We distribute parts for 1:24 electric buggies to shops and racing clubs. Drivers break steering gears when a wheel hits a barrier, and they lose time fitting servos, mounts and arms from different makers. We want one set: a micro digital steering servo, its mount for the chassis, and a spring-loaded saver on the output that yields to blows. We order yearly and measure samples before each release.

The buggy is raced on dry, dusty tracks. Its chassis takes two M2 screws from below, 26.8 mm apart; a brace may be screwed on top at the same spacing. The output shaft must rise 9° from the chassis. The steering link's stud is M1.6 and sits 6.9 mm from the shaft's axis. Other makers' arms must fit the shaft: 21 teeth, 4.95 mm across, M2 end thread. The receiver gives 4.8 to 6 V and 700 to 2300 µs pulses through a three-way 2.54 mm plug.

| Need | Target or limit |
|---|---|
| Servo case where a mount grips it | 22.8 × 12 mm, ear holes 26.8 mm apart |
| Height of servo to shaft end | 29.4 mm |
| Stall torque at the shaft, 6 V | 0.22 N m |
| Steady torque | 0.073 N m, which covers 1 kg at the link |
| Speed, unloaded, 6 V | 635°/s |
| Commanded travel | 150° |
| Saver | seated at steady torque; yields at least 25° each way and returns |
| Installed set, without lead | within 42 × 34 × 20 mm |
| Mass with lead | at most 25 g |
| Volume | 5,000 sets a year |
| Works price | at most €45 a set |

The maker is a small precision firm with plastics moulding, sheet work, CNC machining, gear cutting from module 0.3 up, and electronics assembly. Outside suppliers cast, forge, extrude, sinter, wind springs, heat-treat and plate.

## Design

**What the link does to the shaft**

The steady load is easy to place: 1 kg at 6.9 mm is 9.81 × 0.0069 = 0.068 N m, inside the 0.073 asked. The stall case sizes the metal. There the link carries 0.22 / 0.0069 = 32 N, well outside the case, so it bends the shaft as well as turning it. A barrier adds blows of unknown size. The saver must take the first part of them, and the gears must survive full stall torque.

**Ten millimetres of room for the gears**

The case is 12 mm wide. With 1 mm walls, no wheel can be larger than 10 mm. I put the output 6 mm from one end and the motor upright beside it, all axes parallel.

A coreless motor would respond faster, but at €45 for the whole set I take a common iron-core brushed one: 10 × 8 × 11.8 mm, 28,700 rpm free and 1.07 mN m stalled at 6 V. Its flats face the ends of the case. A fully round 10 mm can would leave under 0.5 mm of wall at the motor end.

To reach 635°/s, or 106 rpm, the ratio must be about 271. Three stages would need 6.5 each: a 7-tooth pinion with a 45-tooth wheel, over 13 mm across at module 0.3, our finest hob. That does not fit. Four stages do: 7:30, 7:31, 9:29 and 7:31, with a largest wheel of 9.57 mm. The centres are 5.7 mm from output to idler and 5.55 mm from there to the motor.

Four stages on separate axles would lengthen the case, so I stack them on two. Gears 1 and 3 run on a 1 mm hardened pin. Gear 2 runs free on a thin spindle below the output gear. This is why its pinion has 9 teeth: a 7-tooth one has a root radius of 0.84 mm, less than the 0.875 mm radius of the bore it needs.

With 77% for the gears and 97% for the driver, stall torque is 1.07 mN m × 271 × 0.77 × 0.97 = 0.217 N m, just short of the 0.22 asked.

**Holding the output straight**

Two ball bearings would be the obvious support. The price allows one, so it goes where the load is: a 5 × 8 × 2 in the cover's boss. Below, a 1.27 mm journal runs in a bronze bush. The link's 32 N, taken at the end of the arm's boss, acts 11.4 mm beyond the ball bearing's middle and puts 32 × 11.4 / 8.7 = 42 N on the bush. Where the 1.72 mm spindle meets the gear, that bends it with 42 × 4.7 / 0.50 = 395 MPa. With tooth forces I estimate 460. Each further millimetre out to the centre of the link's ball adds about 35 MPa. I chose case-hardened 16MnCr5; its fatigue strength as moulded, with the notch at the 0.15 mm fillet, must still be worked out.

The output gear, shaft, stop lug and spindle are one piece. The lug stands over the tooth gaps and would block a hob, so the piece is metal injection moulded, and its bearing surfaces are then ground. The other wheels and pinions are hobbed. Wheels 1 and 2 are brass and wheel 3 is tempered steel, each pressed on a hardened steel pinion.

**A case in four layers**

From below come cap, middle case, gear deck and top cover. Four 1.2 × 17 mm screws clamp them and bite 2.8 mm into the cover. Cap, deck and cover carry ribs, seats and pockets, and at 5,000 a year moulding in glass-filled nylon pays. The deck's seats for bush, idler pin and motor are reamed in one jig, because they set the gear centres.

The middle case could be nylon too. But while it holds a third of stall torque the motor draws about 0.23 A and gives off 0.23² × 8.6 Ω = 0.5 W. Nylon would keep that heat at the thin walls beside the motor; aluminium spreads it round the whole ring. The section is constant, so an extrusion sawn to 9.9 mm needs no mould.

**The mount**

Two separate posts would use less metal, but each would stand on a single screw and could turn. A one-piece bridge in 6061 holds both posts 23 mm apart, 0.1 mm clear of the case at each end. A folded sheet bracket has too little depth for M2 threads; the posts give the ear screws 3.4 mm, or 8 turns. The side profile is constant, so the mount is sawn from a profile and its window and threads are machined. The soles are cut 9° off square to the posts, which sets the shaft's rise.

**A saver that holds, then climbs**

The hub has a 120° vee across its end, and a ridge on the arm is pressed into it by a coil spring. A blow makes the ridge climb a flank; the spring brings it back without any catch to reset.

The spring has a 4.2 mm space. I use 0.8 mm wire, 6.3 mm outside, with 1.65 active coils. At about 15 N/mm and 1.45 mm of compression it gives 22 N. With greased flanks (friction 0.15) the arm stays seated to 22 × tan 38.5° × 3.8 mm, plus 9 N mm of friction at the spring's face, or 0.076 N m. Steeper flanks of 45° would hold more on the same spring. But 25° of yield would then lift the arm by over 1.4 mm, and this spring has only 4.2 − 2.92 = 1.28 mm before it is solid. With 30° flanks, a swing of 30° lifts it 1.05 mm.

There the arm's sleeve meets the head of the retaining screw. This stop protects the spring and lets full servo torque through. At that point the wire sees 8 × 38 × 5.5 / (π × 0.8³) = 1040 MPa, or about 1270 with the coil's curvature. To gain spring length without a longer saver, the spring's cup sinks through the arm into a well in the hub.

Hub and arm are aluminium, for mass. The retainer is a tempered steel shoulder screw, which clamps the hub on the shaft's end and guides the arm.

**Sensing and wires**

A 7.8 mm potentiometer hangs under the deck. Its hollow shaft floats and grips a flat on the spindle's tip, so it carries no side load. Its 240° covers the 220° between the stops, which in turn covers the 150° commanded. The board lies below it on the cap's ribs, pressed down by foam. Three wires go to the potentiometer and two to the motor. The lead leaves through a grommet whose slot is 0.15 mm undersize, to take a pull. Bearing, pin, pan-head screws, grommet, plug, motor and potentiometer are bought.

For dust, a lip of the cover closes to 0.1 mm on the shaft above the bearing, and grease fills the gap. The saver's cam has no such seal; to be tested in dust.

**Putting it together**

Bush and pin are pressed into the deck, then the motor is screwed on and the potentiometer glued in. The screws enter the motor's face by only 0.8 mm, because its magnets begin at 1 mm. Gears 1, 2 and 3 drop on, the output's spindle passes through gear 2 and the bush, and the cover follows. The middle case slides over the motor. The wires are soldered to the board outside the case; the slack in the potentiometer's wires lets it be lifted out again for repair. Then board, cap and case screws go on. The servo enters the mount from the chassis side. It is centred under power before hub, arm, spring and retainer are fitted.

**Check against the brief**

- Case 22.8 × 12 mm, ear holes 26.8 mm apart, 29.4 mm to the shaft's end: met. The grommet stands 0.9 mm out at the cap, away from the mount.
- Stall torque 0.22 N m and speed 635°/s: both missed. The sums give 0.217 N m, and 636°/s only before gear drag. The motor must be stronger and faster; to be tested.
- Steady torque 0.073 N m: a third of stall, so heat decides; to be worked out and tested warm.
- Commanded travel 150°: met.
- Saver: yields 30° each way, met. It stays seated to 0.076 N m, only 4% over the steady load, and that depends on friction: at 0.10 it is 0.066, a miss. The spring needs more force; to be tested. The spring returns it with 22 × tan 21.5° × 3.8 − 9 = 24 N mm, enough against about 3.5 N at the link but not the steady 9.8 N. The buyer must say if it has to return under load; to be tested.
- Installed size: met, 37.4 × 30.8 × 17.6 mm with the saver lifted; 19.5 mm high if a blow turns the arm up past the end stop.
- Mass: about 19 g by estimate; to be weighed with the full lead.
- Chassis and brace screws, 9° rise, shaft end, link thread and plug: met, as the brief gives them.
- Supply and pulses: not shown; the model's board is bare, so circuit and firmware must be finished and tested.
- Price: not costed; every part must be priced before release. The brushed motor, the single ball bearing and the extruded middle case serve it.

Weak spots still open: above 0.076 N m the arm lags the servo by up to 30°; I have to ask the buyer about that. Past about 0.12 N m the saver is on its stop and the rest of a blow reaches the gears. The last mesh takes 47 N at stall alone, a tooth stress still to be worked out. If the servo stalls there, the hub's 0.25 mm rim will bed in a little, so it must be made wider or harder, and the first savers need inspection. The spring works near its limit at the stop, so its wire grade and fatigue life need settling. A servo stalled on its end stop presses the nylon with about 85 MPa, which must be compared with its strength warm and moist, and needs a test. The servo is not waterproof.

design.py (build123d, millimetres) builds the pieces and their assembly, and ends with product, the parts list, where each made piece names the folder of its shop programs. Its other words: bodies: what moves as one, the first standing still; joins: how the copies of a body hold; joints: a tree, each at 0 in the pose drawn; stops: copies that meet at the end of a range; couples: gears, screws, belts and cables; followers: pushed along until they touch; springs: their two ends; cables: drawn only; order: each copy with the way it comes from, and how far; show: about six seconds of the product at work; stands: false if it is held, hung or bolted down; mounted: what a wall, door or bench holds; yearly: how many are made in a year; spec: the ratings, loads, sizes and flows of such a product; turn: leaves its place by turning; drives: what moves each axis; tools: tool points with their payload. Part 1 of 2:

FILE: design.py
"""Digital micro servo, 22.8 x 12 x 29.4, in a one-piece bridge mount, with a spring saver on its output.

The servo's own frame: z along the output shaft from the underside of the cap, y from the lead end to the motor end, x across the case toward the chassis.
"""
from math import acos, cos, degrees, pi, radians, sin, tan

from build123d import *


UP = (Align.CENTER, Align.CENTER, Align.MIN)
DOWN = (Align.CENTER, Align.CENTER, Align.MAX)

# Case
CASE_L, CASE_W, CASE_R = 22.8, 12, 0.6
WALL = 1
DRAFT = 0.6
FIT = 0.05  # a side, where one piece locates in another
NEAR = -CASE_W / 2  # lead end
FAR = NEAR + CASE_L  # motor end
MID = (NEAR + FAR) / 2
ROOM_R = CASE_W / 2 - WALL
CAP_H = 4.4
CASE_H = 9.9  # its upper end lies under the mount
DECK_T = 1
DECK_Z = CAP_H + CASE_H
COVER_Z = DECK_Z + DECK_T

MODULE = 0.3
PRESSURE, TOPPING, BACKLASH = 20, 0.35, 0.02
PINION, SECOND_PINION = (7, 0.55), (9, 0.7)  # teeth, profile shift; the second is large enough to run on the output's spindle
FIRST_WHEEL, WHEEL, THIRD_WHEEL = (30, -PINION[1]), (31, -PINION[1]), (29, -SECOND_PINION[1])  # WHEEL: of gear 2 and of the output
IDLER_Y = MODULE * (PINION[0] + WHEEL[0]) / 2
MOTOR_Y = IDLER_Y + MODULE * (PINION[0] + FIRST_WHEEL[0]) / 2

# Case screws
SCREW_IN = 1.4
SCREW_X = CASE_W / 2 - SCREW_IN
SCREWS = [(x, y) for y in (NEAR + SCREW_IN, FAR - SCREW_IN) for x in (-SCREW_X, SCREW_X)]
SCREW_D, SCREW_PITCH, SCREW_L = 1.2, 0.4, 17
SCREW_HEAD_D, SCREW_HEAD_H = 2.2, 0.9
SCREW_CLEAR, SCREW_PILOT = 1.4, 1
PILOT_DEPTHS = (4.8, 4.8, 3.3, 3.3)

# Bottom cap, lead and grommet
CAP_BEVEL = 0.3
RECESS, RECESS_H = 2.6, 1.1
RECESS_WALL = 0.8
CORNER_POST_R, FLOOR_R = 1.25, 0.25
PAD_W, PAD_T = 6.6, 0.4
LEAD_D, LEAD_Z = 1.2, 1.6
GROMMET_L, GROMMET_W, GROMMET_T = 5, 2.5, 0.5
WINDOW_L, WINDOW_W = 4.4, 2
BARB, BARB_T = 0.35, 0.5
LEAD_GRIP = 0.15  # the grommet's slot is so much smaller than the lead, and takes its pull
RIB_T, RIB_L = 0.8, 0.85
PLUG_L, PLUG_W, PLUG_T, PLUG_PITCH = 14, 7.9, 2.6, 2.54  # JR servo plug
PLUG_AT = (-24, 8)

# Middle case, inside
HORN_Y, HORN_X, HORN_R = 6, 2.4, 0.4  # two horns close round the motor
MOTOR_GAP = 0.1

# Motor
MOTOR_D, MOTOR_FLATS, MOTOR_L = 10, 8, 11.8
MOTOR_NOSE_D, MOTOR_NOSE_H, MOTOR_TAIL_H = 4, 0.6, 1
MOTOR_SHAFT_D, MOTOR_SHAFT_L = 1, 3.3
MOTOR_HOLES, MOTOR_THREAD_L = 7.2, 1  # its magnets begin at this depth, and the screws end short of them
MOTOR_TAG_W, MOTOR_TAG_T, MOTOR_TAG_L = 1.6, 0.3, 1.3
MOTOR_SCREW_D, MOTOR_SCREW_PITCH, MOTOR_SCREW_L, MOTOR_SCREW_CLEAR = 1.4, 0.3, 1.8, 1.5
MOTOR_SCREW_HEAD_D, MOTOR_SCREW_HEAD_H = 2, 0.8
MOTOR_SCREWS = [(x, MOTOR_Y) for x in (-MOTOR_HOLES / 2, MOTOR_HOLES / 2)]

# Gears' widths, and heights above the deck
FIRST_FACE, SECOND_FACE, THIRD_FACE, LAST_FACE = 0.6, 0.8, 1.2, 2
FIRST_BORE, SECOND_BORE, THIRD_BORE = 2, 2.8, 2.2
TIGHT, PIN_TIGHT = 0.03, 0.015  # press fits, on the diameter: of the wheels, and of the motor's shaft
IDLER_TIGHT, BUSH_TIGHT = 0.01, 0.02  # and in the deck, whose plastic bears 1%
SLIP, RUN = 0.02, 0.03  # on the diameter: of what is pushed in by hand, and of what turns; the plays open a mesh by 0.045 at most
END_PLAY, LEAD_IN = 0.05, 0.1
WHEEL_GAP, LAST_GAP = 0.4, 0.3  # between overlapping wheels; 0.15 is left with all end play taken up
GEAR_1_Z = 0.2
GEAR_2_Z = GEAR_1_Z + FIRST_FACE + WHEEL_GAP
GEAR_3_Z = GEAR_2_Z + SECOND_FACE + WHEEL_GAP
OUTPUT_Z = GEAR_3_Z + THIRD_FACE + LAST_GAP
CEILING = OUTPUT_Z + LAST_FACE + 2 * END_PLAY
PINION_1_L = GEAR_3_Z - END_PLAY - GEAR_1_Z
PINION_2_L = OUTPUT_Z - 2 * END_PLAY - GEAR_2_Z
PINION_3_L = THIRD_FACE + LAST_GAP + LAST_FACE
MOTOR_PINION_Z, MOTOR_PINION_L = -0.2, 1.8
PIN_D = 1
PIN_BORE = PIN_D + RUN
IDLER_PIN_L, IDLER_PIN_Z = 10, -2.6

# The output's lower bearing: its spindle carries gear 2, and runs and thrusts in a bush of the deck
SPINDLE_BORE, BUSH_BORE = 1.75, 1.3
SPINDLE_D, JOURNAL_D = SPINDLE_BORE - RUN, BUSH_BORE - RUN  # bent with 460 MPa at stall, 150 at the rated load
SPINDLE_R = 0.15
BUSH_D, BUSH_L, FLANGE_D, FLANGE_T = 2.5, 1.6, 3.2, 0.4
KEY_Z, KEY_L, KEY_FLAT = -1.7, 2.1, 0.35  # the flat on its tip, which turns the potentiometer

# Potentiometer and board
POT_D, POT_H, POT_FLAT = 7.8, 2.8, 3.2
POT_SHAFT_D, POT_GRIP = 3, 0.02  # its hollow shaft floats in the body and grips the key, so it takes neither side load nor thrust
POT_TAGS = [(x, 2.6) for x in (-1.4, 0, 1.4)]
POT_TAG_W, POT_TAG_T, POT_TAG_L = 0.8, 0.3, 1.4
POT_SEAT_H, POT_RING_H = 1, 2.5
POT_Z = DECK_Z - POT_SEAT_H
BOARD_Z, BOARD_T, BOARD_GAP = 5.4, 0.8, 0.15
LEAD_PADS = [(x, -1.2) for x in (-1.8, 0, 1.8)]  # ground, supply, signal
POT_PADS = [(x, -3.3) for x, _ in POT_TAGS]  # lands on top: 3.3 V, wiper, ground
MOTOR_PADS = [(x, 2.95) for x in (-3.7, 3.7)]  # lands on the underside
LEAD_HOLE, WIRE_D = 0.7, 0.55  # the holes take the lead's stripped cores, 0.5 across
FOAM_W, FOAM_L, FOAM_R, FOAM_Y = 5, 4.5, 1, -0.35
FOAM_T = 5  # no seal: squeezed 14% on the laminate and 35% on the chips, it keeps the board on its ribs with about 1 N

# Deck
LIP_T, LIP_H = 0.8, 0.8
IDLER_BOSS_D, BUSH_BOSS_D = 2.6, 5
SADDLE_ARC = 240  # gear 2 rests on it; the first wheel turns in its gap
BAR_L = 5.4

# Top cover, heights above the deck
EAR_Z, EAR_T, EAR_SPAN = 1.2, 2.6, 30.8
EAR_TOP = EAR_Z + EAR_T
EAR_PITCH, EAR_HOLE = 26.8, 2.2
EAR_YS = (MID - EAR_PITCH / 2, MID + EAR_PITCH / 2)
EAR_CORE, EAR_CORE_X = 2.2, 3.6  # pockets under the ears
SHOULDER, RIDGE, HOUSING_R = 6.2, 7.4, 1.2
BOSS_D, BOSS_TOP, BOSS_EDGE = 11.5, 9.7, 0.3
BEARING_BORE, BEARING_D, BEARING_W = 5, 8, 2  # MR85
BEARING_Z, BEARING_LEDGE_D = 6.9, 6.8
DUST_LIP_D, DUST_LIP_T = 5.2, 0.6  # closes on the shaft over the bearing; the gap is filled with grease
IDLER_DOME_D, IDLER_DOME_TOP, IDLER_ROOM_D = 5.8, 8.3, 3.8
TRAVEL, COMMANDED = 110, 75  # each way: to the stops, and by the controller

# Output gear
SERVO_H = 29.4
COLLAR_D, SEAT_D = 5.8, 5.005  # the bearing's seat is k5
NECK_D, NECK_Z = 4.3, 25
SPLINE_D, SPLINE_TEETH = 4.95, 21  # 21-tooth micro servo spline, up to the shaft's end
SPLINE_ROOT, SPLINE_CREST, SPLINE_FOOT = 4.4, 2.2, 7  # half the angle of a tooth at its crest and at its foot
SPLINE_Z, SPLINE_CHAMFER = 25.8, 1
ROOT_R = 0.3 * MODULE  # at the foot of its moulded teeth, as the hob leaves it on the other gears
M2, M2_PITCH = 2, 0.4
M2_DEPTH, M2_DRILLED = 4, 5.4
LUG_R, LUG_ARC, LUG_H = 4.75, 20, 0.9  # the end stop
SHAFT_Z = COVER_Z + OUTPUT_Z

# Saver
HUB_D, HUB_Z, HUB_H = 7.8, 25.6, 4.85
HUB_MINOR, HUB_MAJOR, CHIP_ROOM = 4.5, 5, 0.15  # a push fit on the spline's flanks, without play
WEB_T, WEB_D, WEB_HOLE = 0.6, 3.4, 2.1  # top of a 90 deg cone within the vee; the retainer clamps it on the shaft's end
WEB_Z = SERVO_H + WEB_T
PILOT_L = SERVO_H - HUB_Z - (HUB_MINOR - WEB_D) / 2  # from here the socket narrows to the web, clear of the spline's chamfer
CAM_ANGLE, CAM_APEX = 30, 28.6
GROOVE_R, RIDGE_R = 1.5, 1.8
ARM_Z, ARM_T, ARM_D = 30.5, 1.8, 9
HOLLOW_D, HOLLOW_Z = WEB_D + 0.1, WEB_Z + 0.1  # the arm's room for the hub's cone
LINK_R, LINK_D, LINK_H = 6.9, 3, 4.1
ARM_TAPER = degrees(acos((ARM_D - LINK_D) / 2 / LINK_R))  # where the flanks leave ring and boss
LINK_THREAD, LINK_PITCH = 1.6, 0.35  # for the steering link's ball stud
CUP_D, CUP_DEPTH, GUIDE_D = 6.5, 2.2, 4.4  # the spring's cup, and the sleeve's foot in it
HEAD_D, HEAD_Z, HEAD_T = 6.5, 34.3, 0.3
PIVOT_BORE, PIVOT_D = 3.2, 3.15
SWING, LIFT = 30, 1.05  # at this swing the arm's sleeve meets the retainer's head
SLEEVE_D, SLEEVE_H = 4, HEAD_Z - LIFT - ARM_Z  # inside the spring; it guides the arm over 3.15
RETAINER_THREAD_L, RELIEF_D, RELIEF_L = 4, 1.5, 0.9
SOCKET_AF, SOCKET_DEPTH = 1.5, 1.4
SPRING_D, SPRING_WIRE = 6.3, 0.8
SPRING_COILS, SPRING_FREE = 1.65, 5.65  # and two closed, ground coils; 22 N fitted, 38 N at the stop, there 0.23 clear of solid
SPRING_Z = ARM_Z + ARM_T - CUP_DEPTH
SPRING_L = HEAD_Z - SPRING_Z
SPRING_STOCK = 0.03
TRAY_D, TRAY_T, TRAY_BEVEL = 7.1, 0.4, 0.25  # the cup's bottom stands out of the arm's underside
TRAY_Z = SPRING_Z - TRAY_T
WELL_GAP, WELL_R = 0.1, 0.5  # and lies in a well of the hub, inside the cam
WELL_D, WELL_Z = TRAY_D + 2 * WELL_GAP, TRAY_Z - WELL_GAP

# Mount, from the face that the ears bear on
LEAN, TOP_SLOPE = 9, 4
MOUNT_L, MOUNT_GAP, POST_T = 30.6, 23, 5.8
MOUNT_TOP, BRIDGE_UNDER = 8, CASE_W / 2 + 0.1
FOOT_TOP, FOOT_KNEE, FOOT_H, FOOT_W = 5, 7, 2.85, 8.5
WING, WING_ROOT, WING_TIP = 2, 23, 15
TOP_BEVEL, PROFILE_R = 0.4, 0.3
BADGE_L, BADGE_W, BADGE_R, BADGE_DEPTH, BADGE_AT = 10.4, 3.8, 1.1, 0.7, 4
TOP_HOLE_AT = 3
MOUNT_Z = COVER_Z + EAR_Z
EAR_SCREW_L, EAR_HEAD_D, EAR_HEAD_H = 6, 3, 1.1

KNEE = Vector(FOOT_KNEE, 0, 0)
PLUMB, LEVEL = Vector(cos(radians(LEAN)), 0, -sin(radians(LEAN))), Vector(sin(radians(LEAN)), 0, cos(radians(LEAN)))
TOE = KNEE + PLUMB * FOOT_H
SOLE = Plane(TOE - LEVEL * FOOT_W / 2, x_dir=LEVEL, z_dir=PLUMB)
TOP = Plane((-MOUNT_TOP, 0, 0), x_dir=(sin(radians(TOP_SLOPE)), 0, -cos(radians(TOP_SLOPE))), z_dir=(-cos(radians(TOP_SLOPE)), 0, -sin(radians(TOP_SLOPE))))


def polar(r, angle):
    return r * cos(radians(angle)), r * sin(radians(angle))


def tip_d(gear):
    """Outside diameter; the pinions are topped to keep a land."""
    teeth, shift = gear
    return MODULE * (teeth + 2 + 2 * shift - (TOPPING if shift > 0 else 0))


def gap_toward(gear, angle):
    return angle + 180 / gear[0]


def half_tooth(gear, r):
    """Half the angle that an involute tooth takes up at radius r."""
    teeth, shift = gear
    a = radians(PRESSURE)
    b = acos(min(MODULE * teeth / 2 * cos(a) / r, 1))
    return degrees((pi / 2 + 2 * shift * tan(a) - BACKLASH / MODULE) / teeth + tan(a) - a - tan(b) + b)


def teeth_sketch(gear):
    """Involute teeth, the first on +x."""
    teeth, shift = gear
    top, root = tip_d(gear) / 2, MODULE * (teeth / 2 - 1.25 + shift)
    start = max(root, MODULE * teeth / 2 * cos(radians(PRESSURE)))
    flank = [(r, half_tooth(gear, r)) for r in (start, (start + top) / 2, top)]
    foot, crest, pitch = flank[0][1], flank[2][1], 360 / teeth
    with BuildLine(mode=Mode.PRIVATE) as tooth:
        for side in (-1, 1):
            ThreePointArc(*[polar(r, side * half) for r, half in flank])
            if start > root:
                Line(polar(root, side * foot), polar(start, side * foot))
        ThreePointArc(polar(top, -crest), (top, 0), polar(top, crest))
        Line(polar(root, foot), polar(root, pitch - foot))
    with BuildSketch(mode=Mode.PRIVATE) as outline:
        make_face([edge.rotate(Axis.Z, k * pitch) for k in range(teeth) for edge in tooth.edges()])
    return outline.sketch


def turned(points):
    """A body of revolution about z from its half section [(r, z), ...]."""
    with BuildPart(mode=Mode.PRIVATE) as body:
        with BuildSketch(Plane.XZ):
            with BuildLine():
                Polyline(*points, close=True)
            make_face()
        revolve(axis=Axis.Z)
    return body.part


def tapped_hole(d, pitch, depth, drilled):
    """A blind tapped hole from z = 0 down, with the point of a 140 degree drill."""
    core = (d - pitch) / 2
    return turned([(0, 0), (d / 2, 0), (d / 2, -depth), (core, -depth), (core, -drilled), (0, -drilled - core * tan(radians(20)))])


def case_outline(length=CASE_L, radius=CASE_R):
    with BuildSketch(mode=Mode.PRIVATE) as outline:
        with Locations((0, MID)):
            RectangleRounded(CASE_W, length, radius)
    return outline.sketch


def d_outline(r, end):
    """A half round about the output, with straight sides up to y = end."""
    with BuildSketch(mode=Mode.PRIVATE) as outline:
        with BuildLine():
            ThreePointArc((-r, 0), (0, -r), (r, 0))
            Polyline((r, 0), (r, end), (-r, end), (-r, 0))
        make_face()
    return outline.sketch


def sector(r, arc):
    """A slice of a circle, so many degrees wide, toward -y."""
    left, right = polar(r, 270 - arc / 2), polar(r, 270 + arc / 2)
    with BuildSketch(mode=Mode.PRIVATE) as outline:
        with BuildLine():
            ThreePointArc(left, (0, -r), right)
            Polyline(right, (0, 0), left)
        make_face()
    return outline.sketch


def motor_outline(gap=0):
    with BuildSketch(mode=Mode.PRIVATE) as outline:
        Circle(MOTOR_D / 2 + gap)
        Rectangle(2 * MOTOR_D, MOTOR_FLATS + 2 * gap, mode=Mode.INTERSECT)
    return outline.sketch


def flatted(d, flat):
    """A circle with a flat on +y."""
    with BuildSketch(mode=Mode.PRIVATE) as outline:
        Circle(d / 2)
        with Locations((0, flat + d / 2)):
            Rectangle(d, d, mode=Mode.SUBTRACT)
    return outline.sketch


def lead_plane(y):
    """Across the lead where it leaves the cap, facing outward."""
    return Plane((0, y, LEAD_Z), x_dir=(1, 0, 0), z_dir=(0, -1, 0))


def make_bottom_cap():
    corners = [(x, y) for y in (NEAR, FAR) for x in (NEAR, -NEAR)]
    with BuildPart() as cap:
        with BuildSketch(Plane.XY.offset(CAP_H)):
            add(case_outline())
            with Locations((0, NEAR)):
                Rectangle(PAD_W, 2 * PAD_T)
        extrude(amount=-CAP_H, taper=DRAFT)
        chamfer(cap.edges().group_by(Axis.Z)[0], CAP_BEVEL)
        with BuildSketch(Plane.XY.offset(CAP_H)):
            with Locations((0, MID)):
                RectangleRounded(CASE_W - 2 * WALL, CASE_L - 2 * WALL, CASE_R)
        extrude(amount=WALL - CAP_H, taper=DRAFT, mode=Mode.SUBTRACT)
        fillet(cap.edges().filter_by_position(Axis.Z, WALL - FIT, WALL + FIT), FLOOR_R)
        # corner blocks over the screw heads, and two posts at the lead end
        with BuildSketch(Plane.XY.offset(WALL)):
            with Locations(*corners):
                RectangleRounded(2 * (RECESS + RECESS_WALL), 2 * (RECESS + RECESS_WALL), RECESS_WALL + WALL)
            with Locations((0, MID)):
                Rectangle(CASE_W - WALL, CASE_L - WALL, mode=Mode.INTERSECT)
        extrude(amount=RECESS_H + RECESS_WALL - WALL)
        with BuildSketch(Plane.XY.offset(RECESS_H + RECESS_WALL)):
            with Locations(*SCREWS[:2]):
                Circle(CORNER_POST_R)
        extrude(amount=CAP_H - RECESS_H - RECESS_WALL)
        with BuildSketch():
            with Locations(*corners):
                RectangleRounded(2 * RECESS, 2 * RECESS, WALL)
        extrude(amount=RECESS_H, mode=Mode.SUBTRACT)
        with BuildSketch(Plane.XY.offset(CAP_H - 2.2)):  # room for the motor's round sides
            with Locations((0, MOTOR_Y)):
                add(motor_outline(MOTOR_GAP))
        extrude(amount=2.2, mode=Mode.SUBTRACT)
        # four ribs locate the middle case and carry the board
        rib_x = ROOM_R - FIT - RIB_L / 2
        ribs = [Pos(side * rib_x, HORN_Y - FIT - HORN_R - RIB_T / 2) for side in (-1, 1)] + [Rot(0, 0, a) * Pos(rib_x, 0) for a in (225, 315)]
        with BuildSketch(Plane.XY.offset(WALL)):
            with Locations(*ribs):
                Rectangle(RIB_L + 0.7, RIB_T + 0.1)
        extrude(amount=CAP_H - WALL, taper=DRAFT)
        with BuildSketch(Plane.XY.offset(CAP_H)):
            with Locations(*ribs):
                Rectangle(RIB_L, RIB_T)
        extrude(amount=BOARD_Z - CAP_H, taper=3)
        with Locations(*[(x, y, CAP_H) for x, y in SCREWS]):
            Hole(SCREW_CLEAR / 2)
        with BuildSketch(lead_plane(NEAR + WALL + 0.1)):
            SlotOverall(WINDOW_L, WINDOW_W)
        extrude(amount=2 * WALL, mode=Mode.SUBTRACT)
    return cap.part


def case_room():
    """The bore of the extrusion: the room for board and potentiometer, and the motor's pocket."""
    with BuildSketch(mode=Mode.PRIVATE) as room:
        add(d_outline(ROOM_R, HORN_Y))
        with Locations((0, MOTOR_Y)):
            add(motor_outline(MOTOR_GAP))
        with Locations((0, HORN_Y + 1)):
            Rectangle(2 * HORN_X, 2)
        fillet(room.vertices().filter_by_position(Axis.Y, HORN_Y - 0.1, FAR), HORN_R)
    return room.sketch


def make_middle_case():
    with BuildPart() as case:
        with BuildSketch():
            add(case_outline())
            add(case_room(), mode=Mode.SUBTRACT)
        extrude(amount=CASE_H)
        with Locations(*[(x, y, CASE_H) for x, y in SCREWS]):
            Hole(SCREW_CLEAR / 2)
    return case.part


def make_gear_deck():  # its top face is z = 0
    pin_r = (PIN_D - IDLER_TIGHT) / 2
    with BuildPart() as deck:
        extrude(case_outline(), amount=-DECK_T)
        # below: the potentiometer's keyed pocket, whose rim locates in the middle case, and the idler pin's boss
        with BuildSketch(Plane.XY.offset(-DECK_T)):
            Circle(ROOM_R - FIT)
            add(flatted(POT_D + 2 * FIT, POT_FLAT + FIT), mode=Mode.SUBTRACT)
            with Locations((0, IDLER_Y)):
                Circle(IDLER_BOSS_D / 2)
        extrude(amount=-POT_RING_H)
        # the bush's boss, ribbed to that rim, and two more locating lugs
        with BuildSketch(Plane.XY.offset(-DECK_T)):
            Circle(BUSH_BOSS_D / 2)
            for angle in (0, 90):
                Rectangle(POT_D + LIP_T, LIP_T, rotation=angle)
            with Locations(*[(side * (ROOM_R - FIT - LIP_T / 2), HORN_Y - FIT - HORN_R - LIP_T) for side in (-1, 1)]):
                Rectangle(LIP_T, 2 * LIP_T)
        extrude(amount=-POT_SEAT_H)
        # above: two lips that locate the cover, and the thrust faces of gears 2 and 1
        with BuildSketch():
            Circle(ROOM_R - FIT)
            Circle(ROOM_R - FIT - LIP_T, mode=Mode.SUBTRACT)
            Rectangle(CASE_W, CASE_W, align=(Align.CENTER, Align.MIN), mode=Mode.SUBTRACT)
            with Locations((0, FAR - WALL - 2 * FIT - LIP_T / 2)):
                Rectangle(BAR_L, LIP_T)
        extrude(amount=LIP_H, taper=5)
        extrude(sector(BUSH_BOSS_D / 2, SADDLE_ARC), amount=GEAR_2_Z - END_PLAY)
        with Locations((0, IDLER_Y)):
            Cylinder(FIRST_BORE / 2 + 0.2, GEAR_1_Z - END_PLAY, align=UP)
        with Locations((0, 0, -FLANGE_T)):
            Cylinder(FLANGE_D / 2 + 2 * FIT, FLANGE_T + GEAR_2_Z, align=UP, mode=Mode.SUBTRACT)
        # the seats of bush, idler pin and motor are reamed in one jig
        Hole(BUSH_D / 2)
        with Locations((0, IDLER_Y)):
            add(turned([(0, GEAR_1_Z), (pin_r, GEAR_1_Z), (pin_r, IDLER_PIN_Z), (0, IDLER_PIN_Z - pin_r * tan(radians(30)))]), mode=Mode.SUBTRACT)
        with Locations((0, MOTOR_Y)):
            Hole((MOTOR_NOSE_D + SLIP) / 2)
        with Locations(*MOTOR_SCREWS):
            Hole(MOTOR_SCREW_CLEAR / 2)
        with Locations(*SCREWS):
            Hole(SCREW_CLEAR / 2)
    return deck.part


def bush_profile():
    """(r, z) from the bush's lower end to its thrust face, z = 0."""
    r = (BUSH_D + BUSH_TIGHT) / 2
    return [(r - LEAD_IN, -BUSH_L), (r, 2 * LEAD_IN - BUSH_L), (r, -FLANGE_T), (FLANGE_D / 2, -FLANGE_T), (FLANGE_D / 2, 0)]


def make_output_bush():
    with BuildPart() as bush:
        add(turned([(0, -BUSH_L), *bush_profile(), (0, 0)]))
        Hole(BUSH_BORE / 2)
    return bush.part


def make_top_cover():
    roof_end = FAR - CASE_R / 2
    fall = (RIDGE - EAR_TOP) / roof_end
    track_r = ROOM_R - 2 * FIT
    with BuildPart() as cover:
        # gear housing under a roof that falls both ways from the output
        extrude(Plane.XY.offset(EAR_Z) * case_outline(radius=HOUSING_R), amount=RIDGE, taper=DRAFT)
        with BuildSketch(Plane.YZ):
            Polygon((NEAR, 0), (FAR, 0), (FAR, EAR_TOP), (roof_end, EAR_TOP), (0, RIDGE), (NEAR, SHOULDER), align=None)
        extrude(amount=CASE_W, both=True, mode=Mode.INTERSECT)
        extrude(Plane.XY.offset(EAR_Z) * case_outline(EAR_SPAN), amount=EAR_T, taper=DRAFT)
        extrude(case_outline(), amount=EAR_Z)
        with BuildSketch(Plane.XY.offset(EAR_TOP)):
            Circle(BOSS_D / 2 + FIT)
        extrude(amount=BOSS_TOP - EAR_TOP, taper=DRAFT)
        fillet(cover.edges().group_by(Axis.Z)[-1], BOSS_EDGE)
        with BuildSketch(Plane.XY.offset(EAR_TOP)):  # dome over the idler pin
            with Locations((0, IDLER_Y)):
                Circle(IDLER_DOME_D / 2)
        extrude(amount=IDLER_DOME_TOP - EAR_TOP, taper=DRAFT)
        # gear chamber
        with BuildPart(mode=Mode.SUBTRACT):
            extrude(d_outline(ROOM_R, FAR - WALL - FIT), amount=CEILING, taper=DRAFT)
            with BuildSketch():
                with Locations(*[(x, FAR) for x in (NEAR, -NEAR)]):
                    RectangleRounded(CASE_W - BAR_L - 2 * FIT, 4 * SCREW_IN, SCREW_IN)
            extrude(amount=CEILING, taper=-DRAFT, mode=Mode.SUBTRACT)
            with BuildSketch(Plane.YZ):
                Polygon((NEAR, 0), (FAR, 0), (FAR, RIDGE - WALL - fall * FAR), (NEAR, RIDGE - WALL - fall * NEAR), align=None)
            extrude(amount=CASE_W, both=True, mode=Mode.INTERSECT)
            with BuildSketch(Plane.XY.offset(EAR_TOP)):
                Circle(track_r)
                with Locations((0, IDLER_Y)):
                    Circle(IDLER_ROOM_D / 2)
            extrude(amount=CEILING - EAR_TOP)
        # the stop lug's track ends at two shoulders; above it the bearing's seat and ledge, and the dust lip
        extrude(Plane.XY.offset(CEILING) * sector(track_r, 2 * TRAVEL + LUG_ARC), amount=BEARING_Z - CEILING, mode=Mode.SUBTRACT)
        with Locations((0, 0, CEILING)):
            Cylinder((BEARING_D + SLIP) / 2, BEARING_Z + BEARING_W + END_PLAY - CEILING, align=UP, mode=Mode.SUBTRACT)
            Cone(BEARING_D / 2 + 0.25, (BEARING_D + SLIP) / 2, 0.25, align=UP, mode=Mode.SUBTRACT)
            Cylinder(BEARING_LEDGE_D / 2, BOSS_TOP - DUST_LIP_T - CEILING, align=UP, mode=Mode.SUBTRACT)
        Hole(DUST_LIP_D / 2)
        with Locations((0, IDLER_Y, CEILING)):
            Cylinder((PIN_D + SLIP) / 2, IDLER_PIN_Z + IDLER_PIN_L + 3 * END_PLAY - CEILING, align=UP, mode=Mode.SUBTRACT)
            Cone(PIN_D / 2 + 0.2, (PIN_D + SLIP) / 2, 0.2, align=UP, mode=Mode.SUBTRACT)
        for at, depth in zip(SCREWS, PILOT_DEPTHS):
            with Locations(at):
                Cylinder(SCREW_PILOT / 2, depth, align=UP, mode=Mode.SUBTRACT)
        with Locations(*[(0, y) for y in EAR_YS]):
            Hole(EAR_HOLE / 2)
        with Locations(*[(x, y, EAR_Z) for y in EAR_YS for x in (-EAR_CORE_X, EAR_CORE_X)]):
            Cylinder(EAR_CORE / 2, EAR_T - WALL, align=UP, mode=Mode.SUBTRACT)
    return cover.part


def make_grommet():  # z = 0 on the cap's pad, z outward
    inner = -(PAD_T + WALL + FIT)
    with BuildPart() as grommet:
        with BuildSketch():
            SlotOverall(GROMMET_L, GROMMET_W)
        extrude(amount=GROMMET_T)
        fillet(grommet.edges().group_by(Axis.Z)[-1], 0.3)
        with BuildSketch():
            SlotOverall(WINDOW_L, WINDOW_W)
        extrude(amount=inner)
        with BuildSketch(Plane.XY.offset(inner)):  # barb behind the wall, flat where it lies on the floor
            SlotOverall(WINDOW_L + 2 * BARB, WINDOW_W + 2 * BARB)
            with Locations((0, WALL - LEAD_Z - GROMMET_W / 2)):
                Rectangle(GROMMET_L, GROMMET_W, mode=Mode.SUBTRACT)
        extrude(amount=-BARB_T)
        with BuildSketch():
            SlotOverall(3 * LEAD_D - LEAD_GRIP, LEAD_D - LEAD_GRIP)
        extrude(amount=CAP_H, both=True, mode=Mode.SUBTRACT)
    return grommet.part


def wheel(gear, face, bore):
    with BuildPart() as part:
        extrude(teeth_sketch(gear), amount=face)
        with Locations((0, 0, face)):
            CounterSinkHole(bore / 2, bore / 2 + LEAD_IN, counter_sink_angle=90)
    return part.part


def pinion(gear, length, seat_d, seat_l, bore):
    """Its teeth are turned down to stubs at the lower end, and bite into the wheel like a knurl."""
    seat_r, tip_r = (seat_d + TIGHT) / 2, tip_d(gear)
    with BuildPart() as part:
        extrude(teeth_sketch(gear), amount=length)
        add(turned([(seat_r - 0.05, 0), (tip_r, 0), (tip_r, seat_l), (seat_r, seat_l), (seat_r, 0.15)]), mode=Mode.SUBTRACT)
        with Locations((0, 0, length)):
            CounterSinkHole(bore / 2, bore / 2 + LEAD_IN, counter_sink_angle=90)
    return part.part


def make_motor_pinion():
    return wheel(PINION, MOTOR_PINION_L, MOTOR_SHAFT_D - PIN_TIGHT)


def make_first_wheel():
    return wheel(FIRST_WHEEL, FIRST_FACE, FIRST_BORE)


def make_second_wheel():
    return wheel(WHEEL, SECOND_FACE, SECOND_BORE)


def make_third_wheel():
    return wheel(THIRD_WHEEL, THIRD_FACE, THIRD_BORE)


def make_first_pinion():
    return pinion(PINION, PINION_1_L, FIRST_BORE, FIRST_FACE, PIN_BORE)


def make_second_pinion():
    return pinion(SECOND_PINION, PINION_2_L, SECOND_BORE, SECOND_FACE, SPINDLE_BORE)


def make_third_pinion():
    return pinion(PINION, PINION_3_L, THIRD_BORE, THIRD_FACE, PIN_BORE)


def spline_outline(minor, major):
    """Corners of the 21-tooth serration between two diameters."""
    half = lambda d: SPLINE_FOOT + (SPLINE_CREST - SPLINE_FOOT) * (d - SPLINE_ROOT) / (SPLINE_D - SPLINE_ROOT)
    corners = [(minor, -half(minor)), (major, -half(major)), (major, half(major)), (minor, half(minor))]
    return [polar(d / 2, k * 360 / SPLINE_TEETH + a) for k in range(SPLINE_TEETH) for d, a in corners]


def seat_profile():
    """(r, z) of the bearing's seat, from the neck down to the collar."""
    neck = NECK_Z - SHAFT_Z
    return [(SEAT_D / 2 - LEAD_IN, neck), (SEAT_D / 2, neck - 2 * LEAD_IN), (SEAT_D / 2, BEARING_Z - OUTPUT_Z)]


def spindle_profile():
    """(r, z) of the spindle, from the wheel's underside over its thrust shoulder to its tip."""
    shoulder, tip = END_PLAY - OUTPUT_Z, KEY_Z - KEY_L - OUTPUT_Z
    return [(SPINDLE_D / 2, 0), (SPINDLE_D / 2, shoulder), (JOURNAL_D / 2, shoulder), (JOURNAL_D / 2, tip + 3 * LEAD_IN), (JOURNAL_D / 2 - 2 * LEAD_IN, tip)]


def key_relief():
    """What the flat takes off the spindle's tip."""
    with BuildPart(mode=Mode.PRIVATE) as relief:
        with Locations((0, KEY_FLAT, KEY_Z - OUTPUT_Z)):
            Box(SPINDLE_D, SPINDLE_D, 2 * KEY_L, align=(Align.CENTER, Align.MIN, Align.MAX))
    return relief.part


def make_output_gear():  # z = 0 is the wheel's underside
    top, spline, neck, seat = SERVO_H - SHAFT_Z, SPLINE_Z - SHAFT_Z, NECK_Z - SHAFT_Z, BEARING_Z - OUTPUT_Z
    with BuildPart() as gear:
        add(turned([(0, top), (SPLINE_D / 2 - SPLINE_CHAMFER, top), (SPLINE_D / 2, top - SPLINE_CHAMFER), (SPLINE_D / 2, spline), (NECK_D / 2, spline),
                    (NECK_D / 2, neck), *seat_profile(), (COLLAR_D / 2, seat), (COLLAR_D / 2, 0), *spindle_profile(), (0, spindle_profile()[-1][1])]))
        fillet(gear.edges().filter_by(GeomType.CIRCLE).filter_by_position(Axis.Z, -FIT, FIT).sort_by(SortBy.RADIUS)[0], SPINDLE_R)
        add(key_relief(), mode=Mode.SUBTRACT)
        with BuildSketch() as teeth:
            add(teeth_sketch(WHEEL).rotate(Axis.Z, gap_toward(WHEEL, 90)))
            fillet(teeth.vertices().sort_by_distance((0, 0, 0))[:2 * WHEEL[0]], ROOT_R)
        extrude(amount=LAST_FACE)
        extrude(Plane.XY.offset(LAST_FACE) * sector(LUG_R, LUG_ARC), amount=LUG_H)
        with BuildSketch(Plane.XY.offset(spline)):
            Circle(SPLINE_D)
            Polygon(*spline_outline(SPLINE_ROOT, SPLINE_D + FIT), align=None, mode=Mode.SUBTRACT)
        extrude(amount=top - spline, mode=Mode.SUBTRACT)
        with Locations((0, 0, top)):
            add(tapped_hole(M2, M2_PITCH, M2_DEPTH, M2_DRILLED), mode=Mode.SUBTRACT)
    return gear.part


def cam_sketch(apex, radius):
    """The saver's vee in the x-z plane, with its rounded point downward."""
    rise = HUB_D * tan(radians(CAM_ANGLE))
    with BuildSketch(mode=Mode.PRIVATE) as vee:
        Polygon((0, apex), (HUB_D, apex + rise), (-HUB_D, apex + rise), align=None)
        fillet(vee.vertices().sort_by(Axis.Y)[0], radius)
    return Plane.XZ * vee.sketch


def cam_cone(d, top):
    """A 90 degree cone from the height of the vee's apex up to a flat of diameter d; z = 0 is that flat."""
    return turned([(0, 0), (d / 2, 0), (d / 2 + top - CAM_APEX, CAM_APEX - top), (0, CAM_APEX - top)])


def make_saver_hub():
    depth = SERVO_H - HUB_Z
    with BuildPart() as hub:
        Cylinder(HUB_D / 2, HUB_H, align=UP)
        chamfer(hub.edges().group_by(Axis.Z)[0], 0.15)
        extrude(cam_sketch(CAM_APEX - HUB_Z, GROOVE_R), amount=HUB_D, both=True, mode=Mode.SUBTRACT)
        with BuildPart(mode=Mode.SUBTRACT) as well:
            with Locations((0, 0, WELL_Z - HUB_Z)):
                Cylinder(WELL_D / 2, HUB_H, align=UP)
            fillet(well.edges().group_by(Axis.Z)[0], WELL_R)
        with Locations((0, 0, WEB_Z - HUB_Z)):
            add(cam_cone(WEB_D, WEB_Z))
        # socket for the spline
        add(turned([(0, 0), (HUB_MINOR / 2, 0), (HUB_MINOR / 2, PILOT_L), (WEB_D / 2, depth), (0, depth)]), mode=Mode.SUBTRACT)
        with BuildSketch():
            Polygon(*spline_outline(HUB_MINOR, HUB_MAJOR), align=None)
        extrude(amount=PILOT_L - CHIP_ROOM, mode=Mode.SUBTRACT)
        Cone(HUB_MINOR / 2 + 0.3, HUB_MINOR / 2 - 0.1, 0.4, align=UP, mode=Mode.SUBTRACT)
        Hole(WEB_HOLE / 2)
    return hub.part


def make_saver_arm():
    (ring_x, ring_y), (tip_x, tip_y) = polar(ARM_D / 2, ARM_TAPER), polar(LINK_D / 2, ARM_TAPER)
    with BuildPart() as arm:
        Cylinder(HUB_D / 2, ARM_Z - CAM_APEX, align=DOWN)
        extrude(cam_sketch(CAM_APEX - ARM_Z, RIDGE_R), amount=HUB_D, both=True, mode=Mode.INTERSECT)
        with BuildPart() as tray:
            Cylinder(TRAY_D / 2, ARM_Z - TRAY_Z, align=DOWN)
            chamfer(tray.edges().group_by(Axis.Z)[0], TRAY_BEVEL)
        with Locations((0, 0, HOLLOW_Z - ARM_Z)):
            add(cam_cone(HOLLOW_D, HOLLOW_Z), mode=Mode.SUBTRACT)
        with BuildSketch():
            with BuildLine():
                ThreePointArc((ring_x, ring_y), (-ARM_D / 2, 0), (ring_x, -ring_y))
                Polyline((ring_x, -ring_y), (LINK_R + tip_x, -tip_y), (LINK_R + tip_x, tip_y), (ring_x, ring_y))
            make_face()
        extrude(amount=ARM_T)
        with Locations((LINK_R, 0, 0)):
            Cylinder(LINK_D / 2, LINK_H, align=UP)
            Hole(LINK_THREAD / 2)
        with BuildSketch(Plane.XY.offset(ARM_T)):
            Circle(CUP_D / 2)
            Circle(GUIDE_D / 2, mode=Mode.SUBTRACT)
        extrude(amount=-CUP_DEPTH, mode=Mode.SUBTRACT)
        Cylinder(SLEEVE_D / 2, SLEEVE_H, align=UP)
        Hole(PIVOT_BORE / 2)
    return arm.part


def make_saver_spring():
    with BuildPart() as spring:
        with Locations((0, 0, SPRING_STOCK)):
            Cylinder(SPRING_D / 2, SPRING_L, align=UP)
        Hole(SPRING_D / 2 - SPRING_WIRE)
    return spring.part


def retainer_profile():
    """(r, z) from the thread's tip to the top of the head; z = 0 bears on the hub's web."""
    head = HEAD_Z - WEB_Z
    return [(M2 / 2 - 0.25, -RETAINER_THREAD_L), (M2 / 2, 0.25 - RETAINER_THREAD_L), (M2 / 2, -RELIEF_L), (RELIEF_D / 2, -RELIEF_L), (RELIEF_D / 2, 0),
            (PIVOT_D / 2 - LEAD_IN, 0), (PIVOT_D / 2, LEAD_IN), (PIVOT_D / 2, head),
            (HEAD_D / 2, head), (HEAD_D / 2, head + HEAD_T - 0.1), (HEAD_D / 2 - 0.1, head + HEAD_T)]


def make_saver_retainer():
    top = HEAD_Z + HEAD_T - WEB_Z
    with BuildPart() as retainer:
        add(turned([(0, -RETAINER_THREAD_L), *retainer_profile(), (0, top)]))
        with BuildSketch(Plane.XY.offset(top)):
            RegularPolygon(SOCKET_AF / 2, 6, major_radius=False)
        extrude(amount=-SOCKET_DEPTH, mode=Mode.SUBTRACT)
        with Locations((0, 0, top)):
            Hole(SOCKET_AF / 2 - 0.01, SOCKET_DEPTH + 0.3)
    return retainer.part


def mount_section():
    """The mount's side profile as (x, z): post, foot and the bridge's wing."""
    heel = TOE - LEVEL * FOOT_W
    instep = heel - PLUMB * ((heel.X - FOOT_TOP) / PLUMB.X)
    rear = POST_T + WING
    corners = [(-MOUNT_TOP, 0), (FOOT_KNEE, 0), (TOE.X, TOE.Z), (heel.X, heel.Z), (instep.X, instep.Z), (FOOT_TOP, -POST_T),
               (-BRIDGE_UNDER, -POST_T), (-BRIDGE_UNDER, -rear), (rear * tan(radians(TOP_SLOPE)) - MOUNT_TOP, -rear)]
    with BuildSketch(mode=Mode.PRIVATE) as section:
        Polygon(*corners[::-1], align=None)
        fillet(section.vertices().filter_by_position(Axis.X, FOOT_KNEE + 1, MOUNT_L), PROFILE_R)
    return section.sketch


def bridge_edge():
    """The rear edge of the bridge from end to end, as (y, z)."""
    half = [(MOUNT_L / 2, -POST_T), (WING_ROOT / 2, -POST_T), (WING_TIP / 2, -POST_T - WING)]
    return [(-y, z) for y, z in half] + half[::-1]


def make_mount():
    with BuildPart() as mount:
        extrude(Plane.XZ * mount_section(), amount=MOUNT_L / 2, both=True)
        with Locations((-BRIDGE_UNDER, 0, 0)):
            Box(MOUNT_L, MOUNT_GAP, MOUNT_L, align=(Align.MIN, Align.CENTER, Align.CENTER), mode=Mode.SUBTRACT)
        with BuildSketch(Plane.YZ):
            Polygon((-MOUNT_L / 2, -MOUNT_L), (MOUNT_L / 2, -MOUNT_L), *bridge_edge()[::-1], align=None)
        extrude(amount=-MOUNT_L, mode=Mode.SUBTRACT)
        top = mount.faces().filter_by(TOP).sort_by(Axis.X)[0]
        chamfer(top.edges().filter_by(lambda e: abs(e.center().Y) < MOUNT_L / 2 - 0.1), TOP_BEVEL)
        with BuildSketch(TOP):
            with Locations((BADGE_AT, 0)):
                RectangleRounded(BADGE_W, BADGE_L, BADGE_R)
        extrude(amount=-BADGE_DEPTH, mode=Mode.SUBTRACT)
        chamfer(mount.faces().filter_by(TOP).sort_by(Axis.X)[0].inner_wires()[0].edges(), TOP_BEVEL)
        for y in (-EAR_PITCH / 2, EAR_PITCH / 2):
            with Locations((0, y, 0)):
                Hole(M2 / 2, POST_T)
            with Locations(TOP.location * Pos(TOP_HOLE_AT, y), SOLE.location * Pos(0, y)):  # for a brace above
                add(tapped_hole(M2, M2_PITCH, M2_DEPTH, M2_DRILLED), mode=Mode.SUBTRACT)
    return mount.part


def board_outline(inset=0):
    with BuildSketch(mode=Mode.PRIVATE) as outline:
        add(d_outline(ROOM_R - BOARD_GAP - inset, HORN_Y - BOARD_GAP - inset))
        chamfer(outline.vertices().group_by(Axis.Y)[-1], HORN_R)
    return outline.sketch


def make_control_board():  # the bare board
    with BuildPart() as board:
        extrude(board_outline(), amount=BOARD_T)
        with Locations(*LEAD_PADS):
            Hole(LEAD_HOLE / 2)
    return board.part


def make_foam_pad():
    with BuildPart() as pad:
        with BuildSketch():
            RectangleRounded(FOAM_W, FOAM_L, FOAM_R)
        extrude(amount=FOAM_T)
    return pad.part


def make_motor():  # z = 0 is its front face
    with BuildPart() as motor:
        extrude(motor_outline(), amount=-MOTOR_L)
        fillet(motor.edges().group_by(Axis.Z)[-1], 0.3)
        Cylinder(MOTOR_NOSE_D / 2, MOTOR_NOSE_H, align=UP)
        with Locations((0, 0, -MOTOR_L)):
            Cylinder(MOTOR_NOSE_D / 2, MOTOR_TAIL_H, align=DOWN)
            with GridLocations(MOTOR_HOLES, 0, 2, 1):
                Box(MOTOR_TAG_T, MOTOR_TAG_W, MOTOR_TAG_L, align=DOWN)
        with GridLocations(MOTOR_HOLES, 0, 2, 1):
            Hole(MOTOR_SCREW_D / 2, MOTOR_THREAD_L)
        Hole(MOTOR_SHAFT_D / 2 + 0.02, MOTOR_L)
    return motor.part


def make_motor_rotor():
    with BuildPart() as rotor:
        with Locations((0, 0, MOTOR_SHAFT_L)):
            Cylinder(MOTOR_SHAFT_D / 2, MOTOR_SHAFT_L + MOTOR_L - END_PLAY, align=DOWN)
        chamfer(rotor.edges().group_by(Axis.Z)[-1], 0.15)
    return rotor.part


def make_potentiometer():  # z = 0 bears on the deck's ribs
    with BuildPart() as pot:
        extrude(flatted(POT_D, POT_FLAT), amount=-POT_H)
        chamfer(pot.edges().group_by(Axis.Z)[-1], 0.3)
        with Locations(*[(x, y, -POT_H) for x, y in POT_TAGS]):
            Box(POT_TAG_W, POT_TAG_T, POT_TAG_L, align=DOWN)
        Hole(POT_SHAFT_D / 2 + FIT, POT_H - 0.4)
    return pot.part


def make_potentiometer_shaft():
    with BuildPart() as shaft:
        with BuildSketch(Plane.XY.offset(-2 * END_PLAY)):
            Circle(POT_SHAFT_D / 2)
            add(flatted(JOURNAL_D - POT_GRIP, KEY_FLAT - POT_GRIP / 2), mode=Mode.SUBTRACT)
        extrude(amount=0.4 + 4 * END_PLAY - POT_H)
        with Locations((0, 0, -2 * END_PLAY)):
            Cone(KEY_FLAT - LEAD_IN, JOURNAL_D / 2 + LEAD_IN, 0.4, align=DOWN, mode=Mode.SUBTRACT)
    return shaft.part


def ring(outer, bore):
    with BuildPart() as part:
        Cylinder(outer / 2, BEARING_W, align=UP)
        Hole(bore / 2)
    return part.part


def make_bearing_inner():
    return ring(6.4, BEARING_BORE)


def make_bearing_outer():
    return ring(BEARING_D, 6.5)


def make_idler_pin():
    with BuildPart() as pin:
        Cylinder(PIN_D / 2, IDLER_PIN_L, align=UP)
        chamfer(pin.edges().filter_by(GeomType.CIRCLE), 0.1)
    return pin.part


def make_case_screw():
    with BuildPart() as screw:
        Cylinder(SCREW_HEAD_D / 2, SCREW_HEAD_H, align=UP)
        fillet(screw.edges().group_by(Axis.Z)[-1], 0.35)
        with BuildSketch(Plane.XY.offset(SCREW_HEAD_H)):
            Rectangle(1.4, 0.35)
            Rectangle(0.35, 1.4)
        extrude(amount=-0.6, mode=Mode.SUBTRACT)
        Cylinder(SCREW_D / 2, SCREW_L, align=DOWN)
        chamfer(screw.edges().group_by(Axis.Z)[0], 0.2)
    return screw.part


def make_motor_screw():
    with BuildPart() as screw:
        Cylinder(MOTOR_SCREW_HEAD_D / 2, MOTOR_SCREW_HEAD_H, align=UP)
        fillet(screw.edges().group_by(Axis.Z)[-1], 0.3)
        with Locations((0, 0, MOTOR_SCREW_HEAD_H)):
            Box(2 * MOTOR_SCREW_HEAD_D, 0.35, 0.8, mode=Mode.SUBTRACT)
        Cylinder(MOTOR_SCREW_D / 2, MOTOR_SCREW_L, align=DOWN)
        chamfer(screw.edges().group_by(Axis.Z)[0], 0.2)
    return screw.part


def make_ear_screw():
    with BuildPart() as screw:
        Cylinder(EAR_HEAD_D / 2, EAR_HEAD_H, align=UP)
        fillet(screw.edges().group_by(Axis.Z)[-1], 0.7)
        with BuildSketch(Plane.XY.offset(EAR_HEAD_H)):
            Rectangle(1.8, 0.45)
            Rectangle(0.45, 1.8)
        extrude(amount=-0.8, mode=Mode.SUBTRACT)
        Cylinder(M2 / 2, EAR_SCREW_L, align=DOWN)
        chamfer(screw.edges().group_by(Axis.Z)[0], 0.25)
    return screw.part


def make_plug():  # the lead enters at y = 0; two bevelled edges key it in the receiver
    with BuildPart() as plug:
        Box(PLUG_W, PLUG_L, PLUG_T, align=(Align.CENTER, Align.MIN, Align.MIN))
        chamfer(plug.edges().filter_by(Axis.Y).group_by(Axis.Z)[0], 0.6)
        for x in (-PLUG_PITCH, 0, PLUG_PITCH):
            with Locations((x, 0, PLUG_T / 2)):
                Box(1.5, 4, 1.5, mode=Mode.SUBTRACT)
            with Locations((x, PLUG_L, PLUG_T / 2)):
                Box(0.9, 12, 0.9, mode=Mode.SUBTRACT)
            with Locations((x, 6, PLUG_T)):
                Box(1.5, 2.5, 0.6, mode=Mode.SUBTRACT)
    return plug.part


# The mount stands on its soles, which tips the shaft up by LEAN.
SERVO = Pos(0, 0, (TOE + (0, 0, MOUNT_Z)).dot(PLUMB)) * Rot(0, 90 - LEAN, 0)


def place(x, y, z, turn=0):
    return SERVO * Pos(x, y, z) * Rot(0, 0, turn)

if __name__ == "__main__":
    case_screw, motor_screw, ear_screw = make_case_screw(), make_motor_screw(), make_ear_screw()
    assembly = Compound(children=[
        place(0, MID, MOUNT_Z) * make_mount(),  # Mount-1
        *[place(0, y, MOUNT_Z + EAR_T) * ear_screw for y in EAR_YS],  # Ear screw
        place(0, 0, 0) * make_bottom_cap(),  # Bottom cap-1
        place(0, 0, CAP_H) * make_middle_case(),  # Middle case-1
        place(0, 0, COVER_Z) * make_gear_deck(),  # Gear deck-1
        place(0, 0, COVER_Z) * make_output_bush(),  # Output bush-1
        place(0, 0, COVER_Z) * make_top_cover(),  # Top cover-1
        *[place(x, y, RECESS_H) * Rot(180, 0, 0) * case_screw for x, y in SCREWS],  # Case screw
        SERVO * lead_plane(NEAR - PAD_T).location * make_grommet(),  # Grommet-1
        Pos(*PLUG_AT, 0) * make_plug(),  # Plug-1
        place(0, 0, BOARD_Z) * make_control_board(),  # Control board-1
        place(0, FOAM_Y, BOARD_Z + BOARD_T) * make_foam_pad(),  # Foam pad-1
        place(0, 0, POT_Z) * make_potentiometer(),  # Potentiometer-1
        place(0, 0, POT_Z) * make_potentiometer_shaft(),  # Potentiometer shaft-1
        place(0, MOTOR_Y, DECK_Z) * make_motor(),  # Motor-1
        place(0, MOTOR_Y, DECK_Z) * make_motor_rotor(),  # Motor rotor-1
        *[place(x, y, COVER_Z) * motor_screw for x, y in MOTOR_SCREWS],  # Motor screw
        place(0, MOTOR_Y, COVER_Z + MOTOR_PINION_Z + MOTOR_PINION_L, 270) * Rot(180, 0, 0) * make_motor_pinion(),  # Motor pinion-1
        place(0, IDLER_Y, COVER_Z + IDLER_PIN_Z) * make_idler_pin(),  # Idler pin-1
        place(0, IDLER_Y, COVER_Z + GEAR_1_Z, gap_toward(FIRST_WHEEL, 90)) * make_first_wheel(),  # First wheel-1
        place(0, IDLER_Y, COVER_Z + GEAR_1_Z, 270) * make_first_pinion(),  # First pinion-1
        place(0, 0, COVER_Z + GEAR_2_Z, gap_toward(WHEEL, 90)) * make_second_wheel(),  # Second wheel-1
        place(0, 0, COVER_Z + GEAR_2_Z, 90) * make_second_pinion(),  # Second pinion-1
        place(0, IDLER_Y, COVER_Z + GEAR_3_Z, gap_toward(THIRD_WHEEL, 270)) * make_third_wheel(),  # Third wheel-1
        place(0, IDLER_Y, COVER_Z + GEAR_3_Z, 270) * make_third_pinion(),  # Third pinion-1
        place(0, 0, SHAFT_Z) * make_output_gear(),  # Output gear-1
        place(0, 0, COVER_Z + BEARING_Z) * make_bearing_inner(),  # Bearing inner-1
        place(0, 0, COVER_Z + BEARING_Z) * make_bearing_outer(),  # Bearing outer-1
        place(0, 0, HUB_Z) * make_saver_hub(),  # Saver hub-1
        place(0, 0, ARM_Z) * make_saver_arm(),  # Saver arm-1
        place(0, 0, SPRING_Z - SPRING_STOCK) * make_saver_spring(),  # Saver spring-1
        place(0, 0, WEB_Z) * make_saver_retainer(),  # Saver retainer-1
    ])


def at(x, y, z):
    """A point of the servo's frame in the product's."""
    return [round(v, 4) for v in (SERVO * Pos(x, y, z)).position]


def way(x, y, z):
    return [round(v, 6) for v in (Rot(0, 90 - LEAN, 0) * Pos(x, y, z)).position]


def thread(male, d, pitch, start, end):
    return {"male": male, "d": d, "pitch": pitch, "from": list(start), "to": list(end)}


def made(folder, material, finish, **more):
    return {"folder": folder, "material": material, "finish": finish, **more}


def hinge(name, body, y, **more):
    return {"name": name, "type": "hinge", "on": "frame", "moves": body, "at": at(0, y, COVER_Z), "axis": OUT, **more}


def mesh(follows, drive, pinion_gear, wheel_gear, *between):
    return {"follows": follows, "drive": drive, "ratio": -wheel_gear[0] / pinion_gear[0], "between": list(between)}


def put(copies, come, travel):
    return {"put": copies if isinstance(copies, list) else [copies], "from": come, "travel": travel}


def lead_wire(k, finish):
    """One core of the flat lead, from its pad through the grommet to the plug."""
    x, pad, side = (k - 1) * LEAD_D, LEAD_PADS[k], 1 - k
    socket = PLUG_AT[0] + side * PLUG_PITCH
    points = [(at(*pad, BOARD_Z), BACK), (at(x, NEAR + WALL, LEAD_Z), way(0, -1, 0)), (at(x, NEAR - PAD_T, LEAD_Z), way(0, -1, 0)),
              (at(x - 0.65, NEAR - 4.1, LEAD_Z - 3.7), way(-0.06, 0, -1)), (at(x - 0.75, NEAR - 4.1, -11), way(0.05, 0, -1)),
              ([PLUG_AT[0] + side * 0.85, -2, 3.6 + side * 0.85], [0, 1, -0.25]), ([socket, PLUG_AT[1] + 2, PLUG_T / 2], [0, 1, 0])]
    return {"d": LEAD_D, "finish": finish, "through": [["frame", p, d] for p, d in points]}


def motor_wire(k, finish):
    """From its land, inside the cap's rib and under the motor, to the tag."""
    side, tag = 2 * k - 1, (MOTOR_SCREWS[k][0], MOTOR_Y - MOTOR_TAG_W / 2, DECK_Z - MOTOR_L - MOTOR_TAG_L / 2)
    points = [(at(*MOTOR_PADS[k], BOARD_Z - WIRE_D / 2), way(-side * 0.3, 1, -1)), (at(side * 3.2, HORN_Y, 2.4), way(0, 1, -0.6)), (at(*tag), way(0, 1, 0))]
    return {"d": WIRE_D, "finish": finish, "through": [["frame", p, d] for p, d in points]}


def pot_wire(k, finish):
    """From its tag in a slack loop round the foam pad to its land: the board can be soldered, and lifted, 7 mm clear of the case."""
    (x, y), side, middle = POT_TAGS[k], -1 if k == 0 else 1, k == 1
    z = POT_Z - POT_H - (0.4 if middle else 1.1)
    points = [(at(x, y + middle * WIRE_D, z), way(side, 0.5 * middle, 0)), (at(side * (3.9 + 0.4 * middle), 0, z), way(0, -1, -0.1)),
              (at(side * (3.1 - 0.6 * middle), -2.7 - 0.8 * middle, z - 0.8), way(-side, -0.7 + 0.3 * middle, -0.5)), (at(*POT_PADS[k], BOARD_Z + BOARD_T), BACK)]
    return {"d": WIRE_D, "finish": finish, "through": [["frame", p, d] for p, d in points]}


OUT, BACK = way(0, 0, 1), way(0, 0, -1)
LINK = at(LINK_R, 0, ARM_Z + LINK_H)
MOTOR = "brushed DC motor 10 x 8 x 11.8, shaft 1, 6 V, 28700 rpm, stall 1.07 mN m at 0.7 A"
POTENTIOMETER = "servo potentiometer 7.8 mm, 5k linear, 240 deg, hollow shaft with a D bore"
BEARING = "ball bearing MR85, 5 x 8 x 2"

product = {
    "name": "Digital micro RC servo with bridge mount and saver",
    "yearly": 5000,
    "pieces": {
        "Mount": made("mount", "aluminium 6061-T6", "#161618 anodised aluminium", threads=[thread(False, M2, M2_PITCH, (0, y - MID, 0), (0, y - MID, -POST_T)) for y in EAR_YS]),
        "Bottom cap": made("bottom_cap", "PA6-GF30", "black plastic"),
        "Middle case": made("middle_case", "aluminium 6063-T6", "#f08c0a anodised aluminium"),
        "Gear deck": made("gear_deck", "PA6-GF30", "black plastic"),
        "Output bush": made("output_bush", "phosphor bronze", "bronze"),
        "Top cover": made("top_cover", "PA6-GF30", "black plastic"),
        "Control board": made("control_board", "FR4", "green"),
        "Foam pad": made("foam_pad", "foam", "dark grey foam"),
        "Motor pinion": made("motor_pinion", "brass C360", "brass"),
        "First wheel": made("first_wheel", "brass C360", "brass"),
        "Second wheel": made("second_wheel", "brass C360", "brass"),
        "Third wheel": made("third_wheel", "alloy steel 42CrMo4", "steel"),
        "First pinion": made("first_pinion", "alloy steel 42CrMo4", "steel"),
        "Second pinion": made("second_pinion", "alloy steel 42CrMo4", "steel"),
        "Third pinion": made("third_pinion", "alloy steel 42CrMo4", "steel"),
        "Output gear": made("output_gear", "case-hardening steel 16MnCr5", "nickel", threads=[thread(False, M2, M2_PITCH, (0, 0, SERVO_H - SHAFT_Z), (0, 0, SERVO_H - SHAFT_Z - M2_DEPTH))]),
        "Saver hub": made("saver_hub", "aluminium 6061-T6", "polished aluminium"),
        "Saver arm": made("saver_arm", "aluminium 6061-T6", "#161618 anodised aluminium"),
        "Saver spring": made("saver_spring", "spring steel", "nickel"),
        "Saver retainer": made("saver_retainer", "alloy steel 42CrMo4", "nickel", threads=[thread(True, M2, M2_PITCH, (0, 0, -RELIEF_L), (0, 0, -RETAINER_THREAD_L))]),
        "Motor": {"bought": MOTOR, "material": "steel", "finish": "zinc steel", "grams": 3.6,
                  "threads": [thread(False, MOTOR_SCREW_D, MOTOR_SCREW_PITCH, (x, 0, 0), (x, 0, -MOTOR_THREAD_L)) for x, _ in MOTOR_SCREWS]},
        "Motor rotor": {"bought": MOTOR, "material": "steel", "finish": "steel", "grams": 0.1},
        "Potentiometer": {"bought": POTENTIOMETER, "material": "PBT-GF30", "finish": "black plastic", "grams": 0.23},
        "Potentiometer shaft": {"bought": POTENTIOMETER, "material": "acetal (POM)", "finish": "white plastic", "grams": 0.02},
        "Bearing inner": {"bought": BEARING, "material": "bearing steel 100Cr6", "finish": "steel", "grams": 0.1},
        "Bearing outer": {"bought": BEARING, "material": "bearing steel 100Cr6", "finish": "steel", "grams": 0.15},
        "Idler pin": {"bought": "hardened dowel pin 1 x 10, ISO 8734", "material": "bearing steel 100Cr6", "finish": "steel", "grams": 0.06},
        "Case screw": {"bought": "thread-forming screw for plastics 1.2 x 17, pan head, cross recess", "material": "steel", "finish": "blackened steel", "grams": 0.16,
                       "threads": [thread(True, SCREW_D, -SCREW_PITCH, (0, 0, 4 - SCREW_L), (0, 0, -SCREW_L))]},
        "Motor screw": {"bought": "miniature pan head screw M1.4 x 1.8, head 2, slotted, stainless", "material": "stainless steel 304", "finish": "stainless steel", "grams": 0.041,
                        "threads": [thread(True, MOTOR_SCREW_D, MOTOR_SCREW_PITCH, (0, 0, 0), (0, 0, -MOTOR_SCREW_L))]},
        "Ear screw": {"bought": "miniature pan head screw M2 x 6, head 3, cross recess", "material": "steel", "finish": "blackened steel", "grams": 0.18,
                      "threads": [thread(True, M2, M2_PITCH, (0, 0, 0), (0, 0, -EAR_SCREW_L))]},
        "Grommet": {"bought": "oval rubber grommet for a flat three-core servo lead", "material": "rubber", "finish": "black rubber", "grams": 0.02},
        "Plug": {"bought": "JR servo plug, 3 sockets at 2.54 mm, 3 A, crimped on a 26 AWG lead", "material": "PA6", "finish": "black plastic", "grams": 0.45},
    },
    "bodies": {
        "frame": ["Mount-1"],
        "output": ["Output gear-1", "Bearing inner-1", "Potentiometer shaft-1", "Saver hub-1", "Saver retainer-1", "Saver spring-1"],
        "arm": ["Saver arm-1"],
        "gear 3": ["Third pinion-1", "Third wheel-1"],
        "gear 2": ["Second pinion-1", "Second wheel-1"],
        "gear 1": ["First pinion-1", "First wheel-1"],
        "rotor": ["Motor rotor-1", "Motor pinion-1"],
    },
    # The bearing's outer ring is a push fit: the cover's ledge takes a pull on the output, the deck's bush a push.
    # The 1 mm press fit of the motor pinion also takes retaining compound
    "joins": [
        ["Motor pinion-1", "Motor rotor-1", "press"], ["First pinion-1", "First wheel-1", "press"], ["Second pinion-1", "Second wheel-1", "press"],
        ["Third pinion-1", "Third wheel-1", "press"], ["Bearing inner-1", "Output gear-1", "press"], ["Potentiometer shaft-1", "Output gear-1", "press"],
        ["Output bush-1", "Gear deck-1", "press"], ["Idler pin-1", "Gear deck-1", "press"],
        ["Potentiometer-1", "Gear deck-1", "glue"], ["Grommet-1", "Bottom cap-1", "snap"],
    ],
    "joints": [
        hinge("output", "output", 0, range=[-TRAVEL, TRAVEL]),
        {"name": "saver", "type": "turn-slide", "on": "output", "moves": "arm", "at": at(0, 0, ARM_Z), "axis": OUT, "range": {"turn": [-SWING, SWING], "slide": [0, LIFT]}},
        hinge("gear 3", "gear 3", IDLER_Y), hinge("gear 2", "gear 2", 0), hinge("gear 1", "gear 1", IDLER_Y), hinge("rotor", "rotor", MOTOR_Y),
    ],
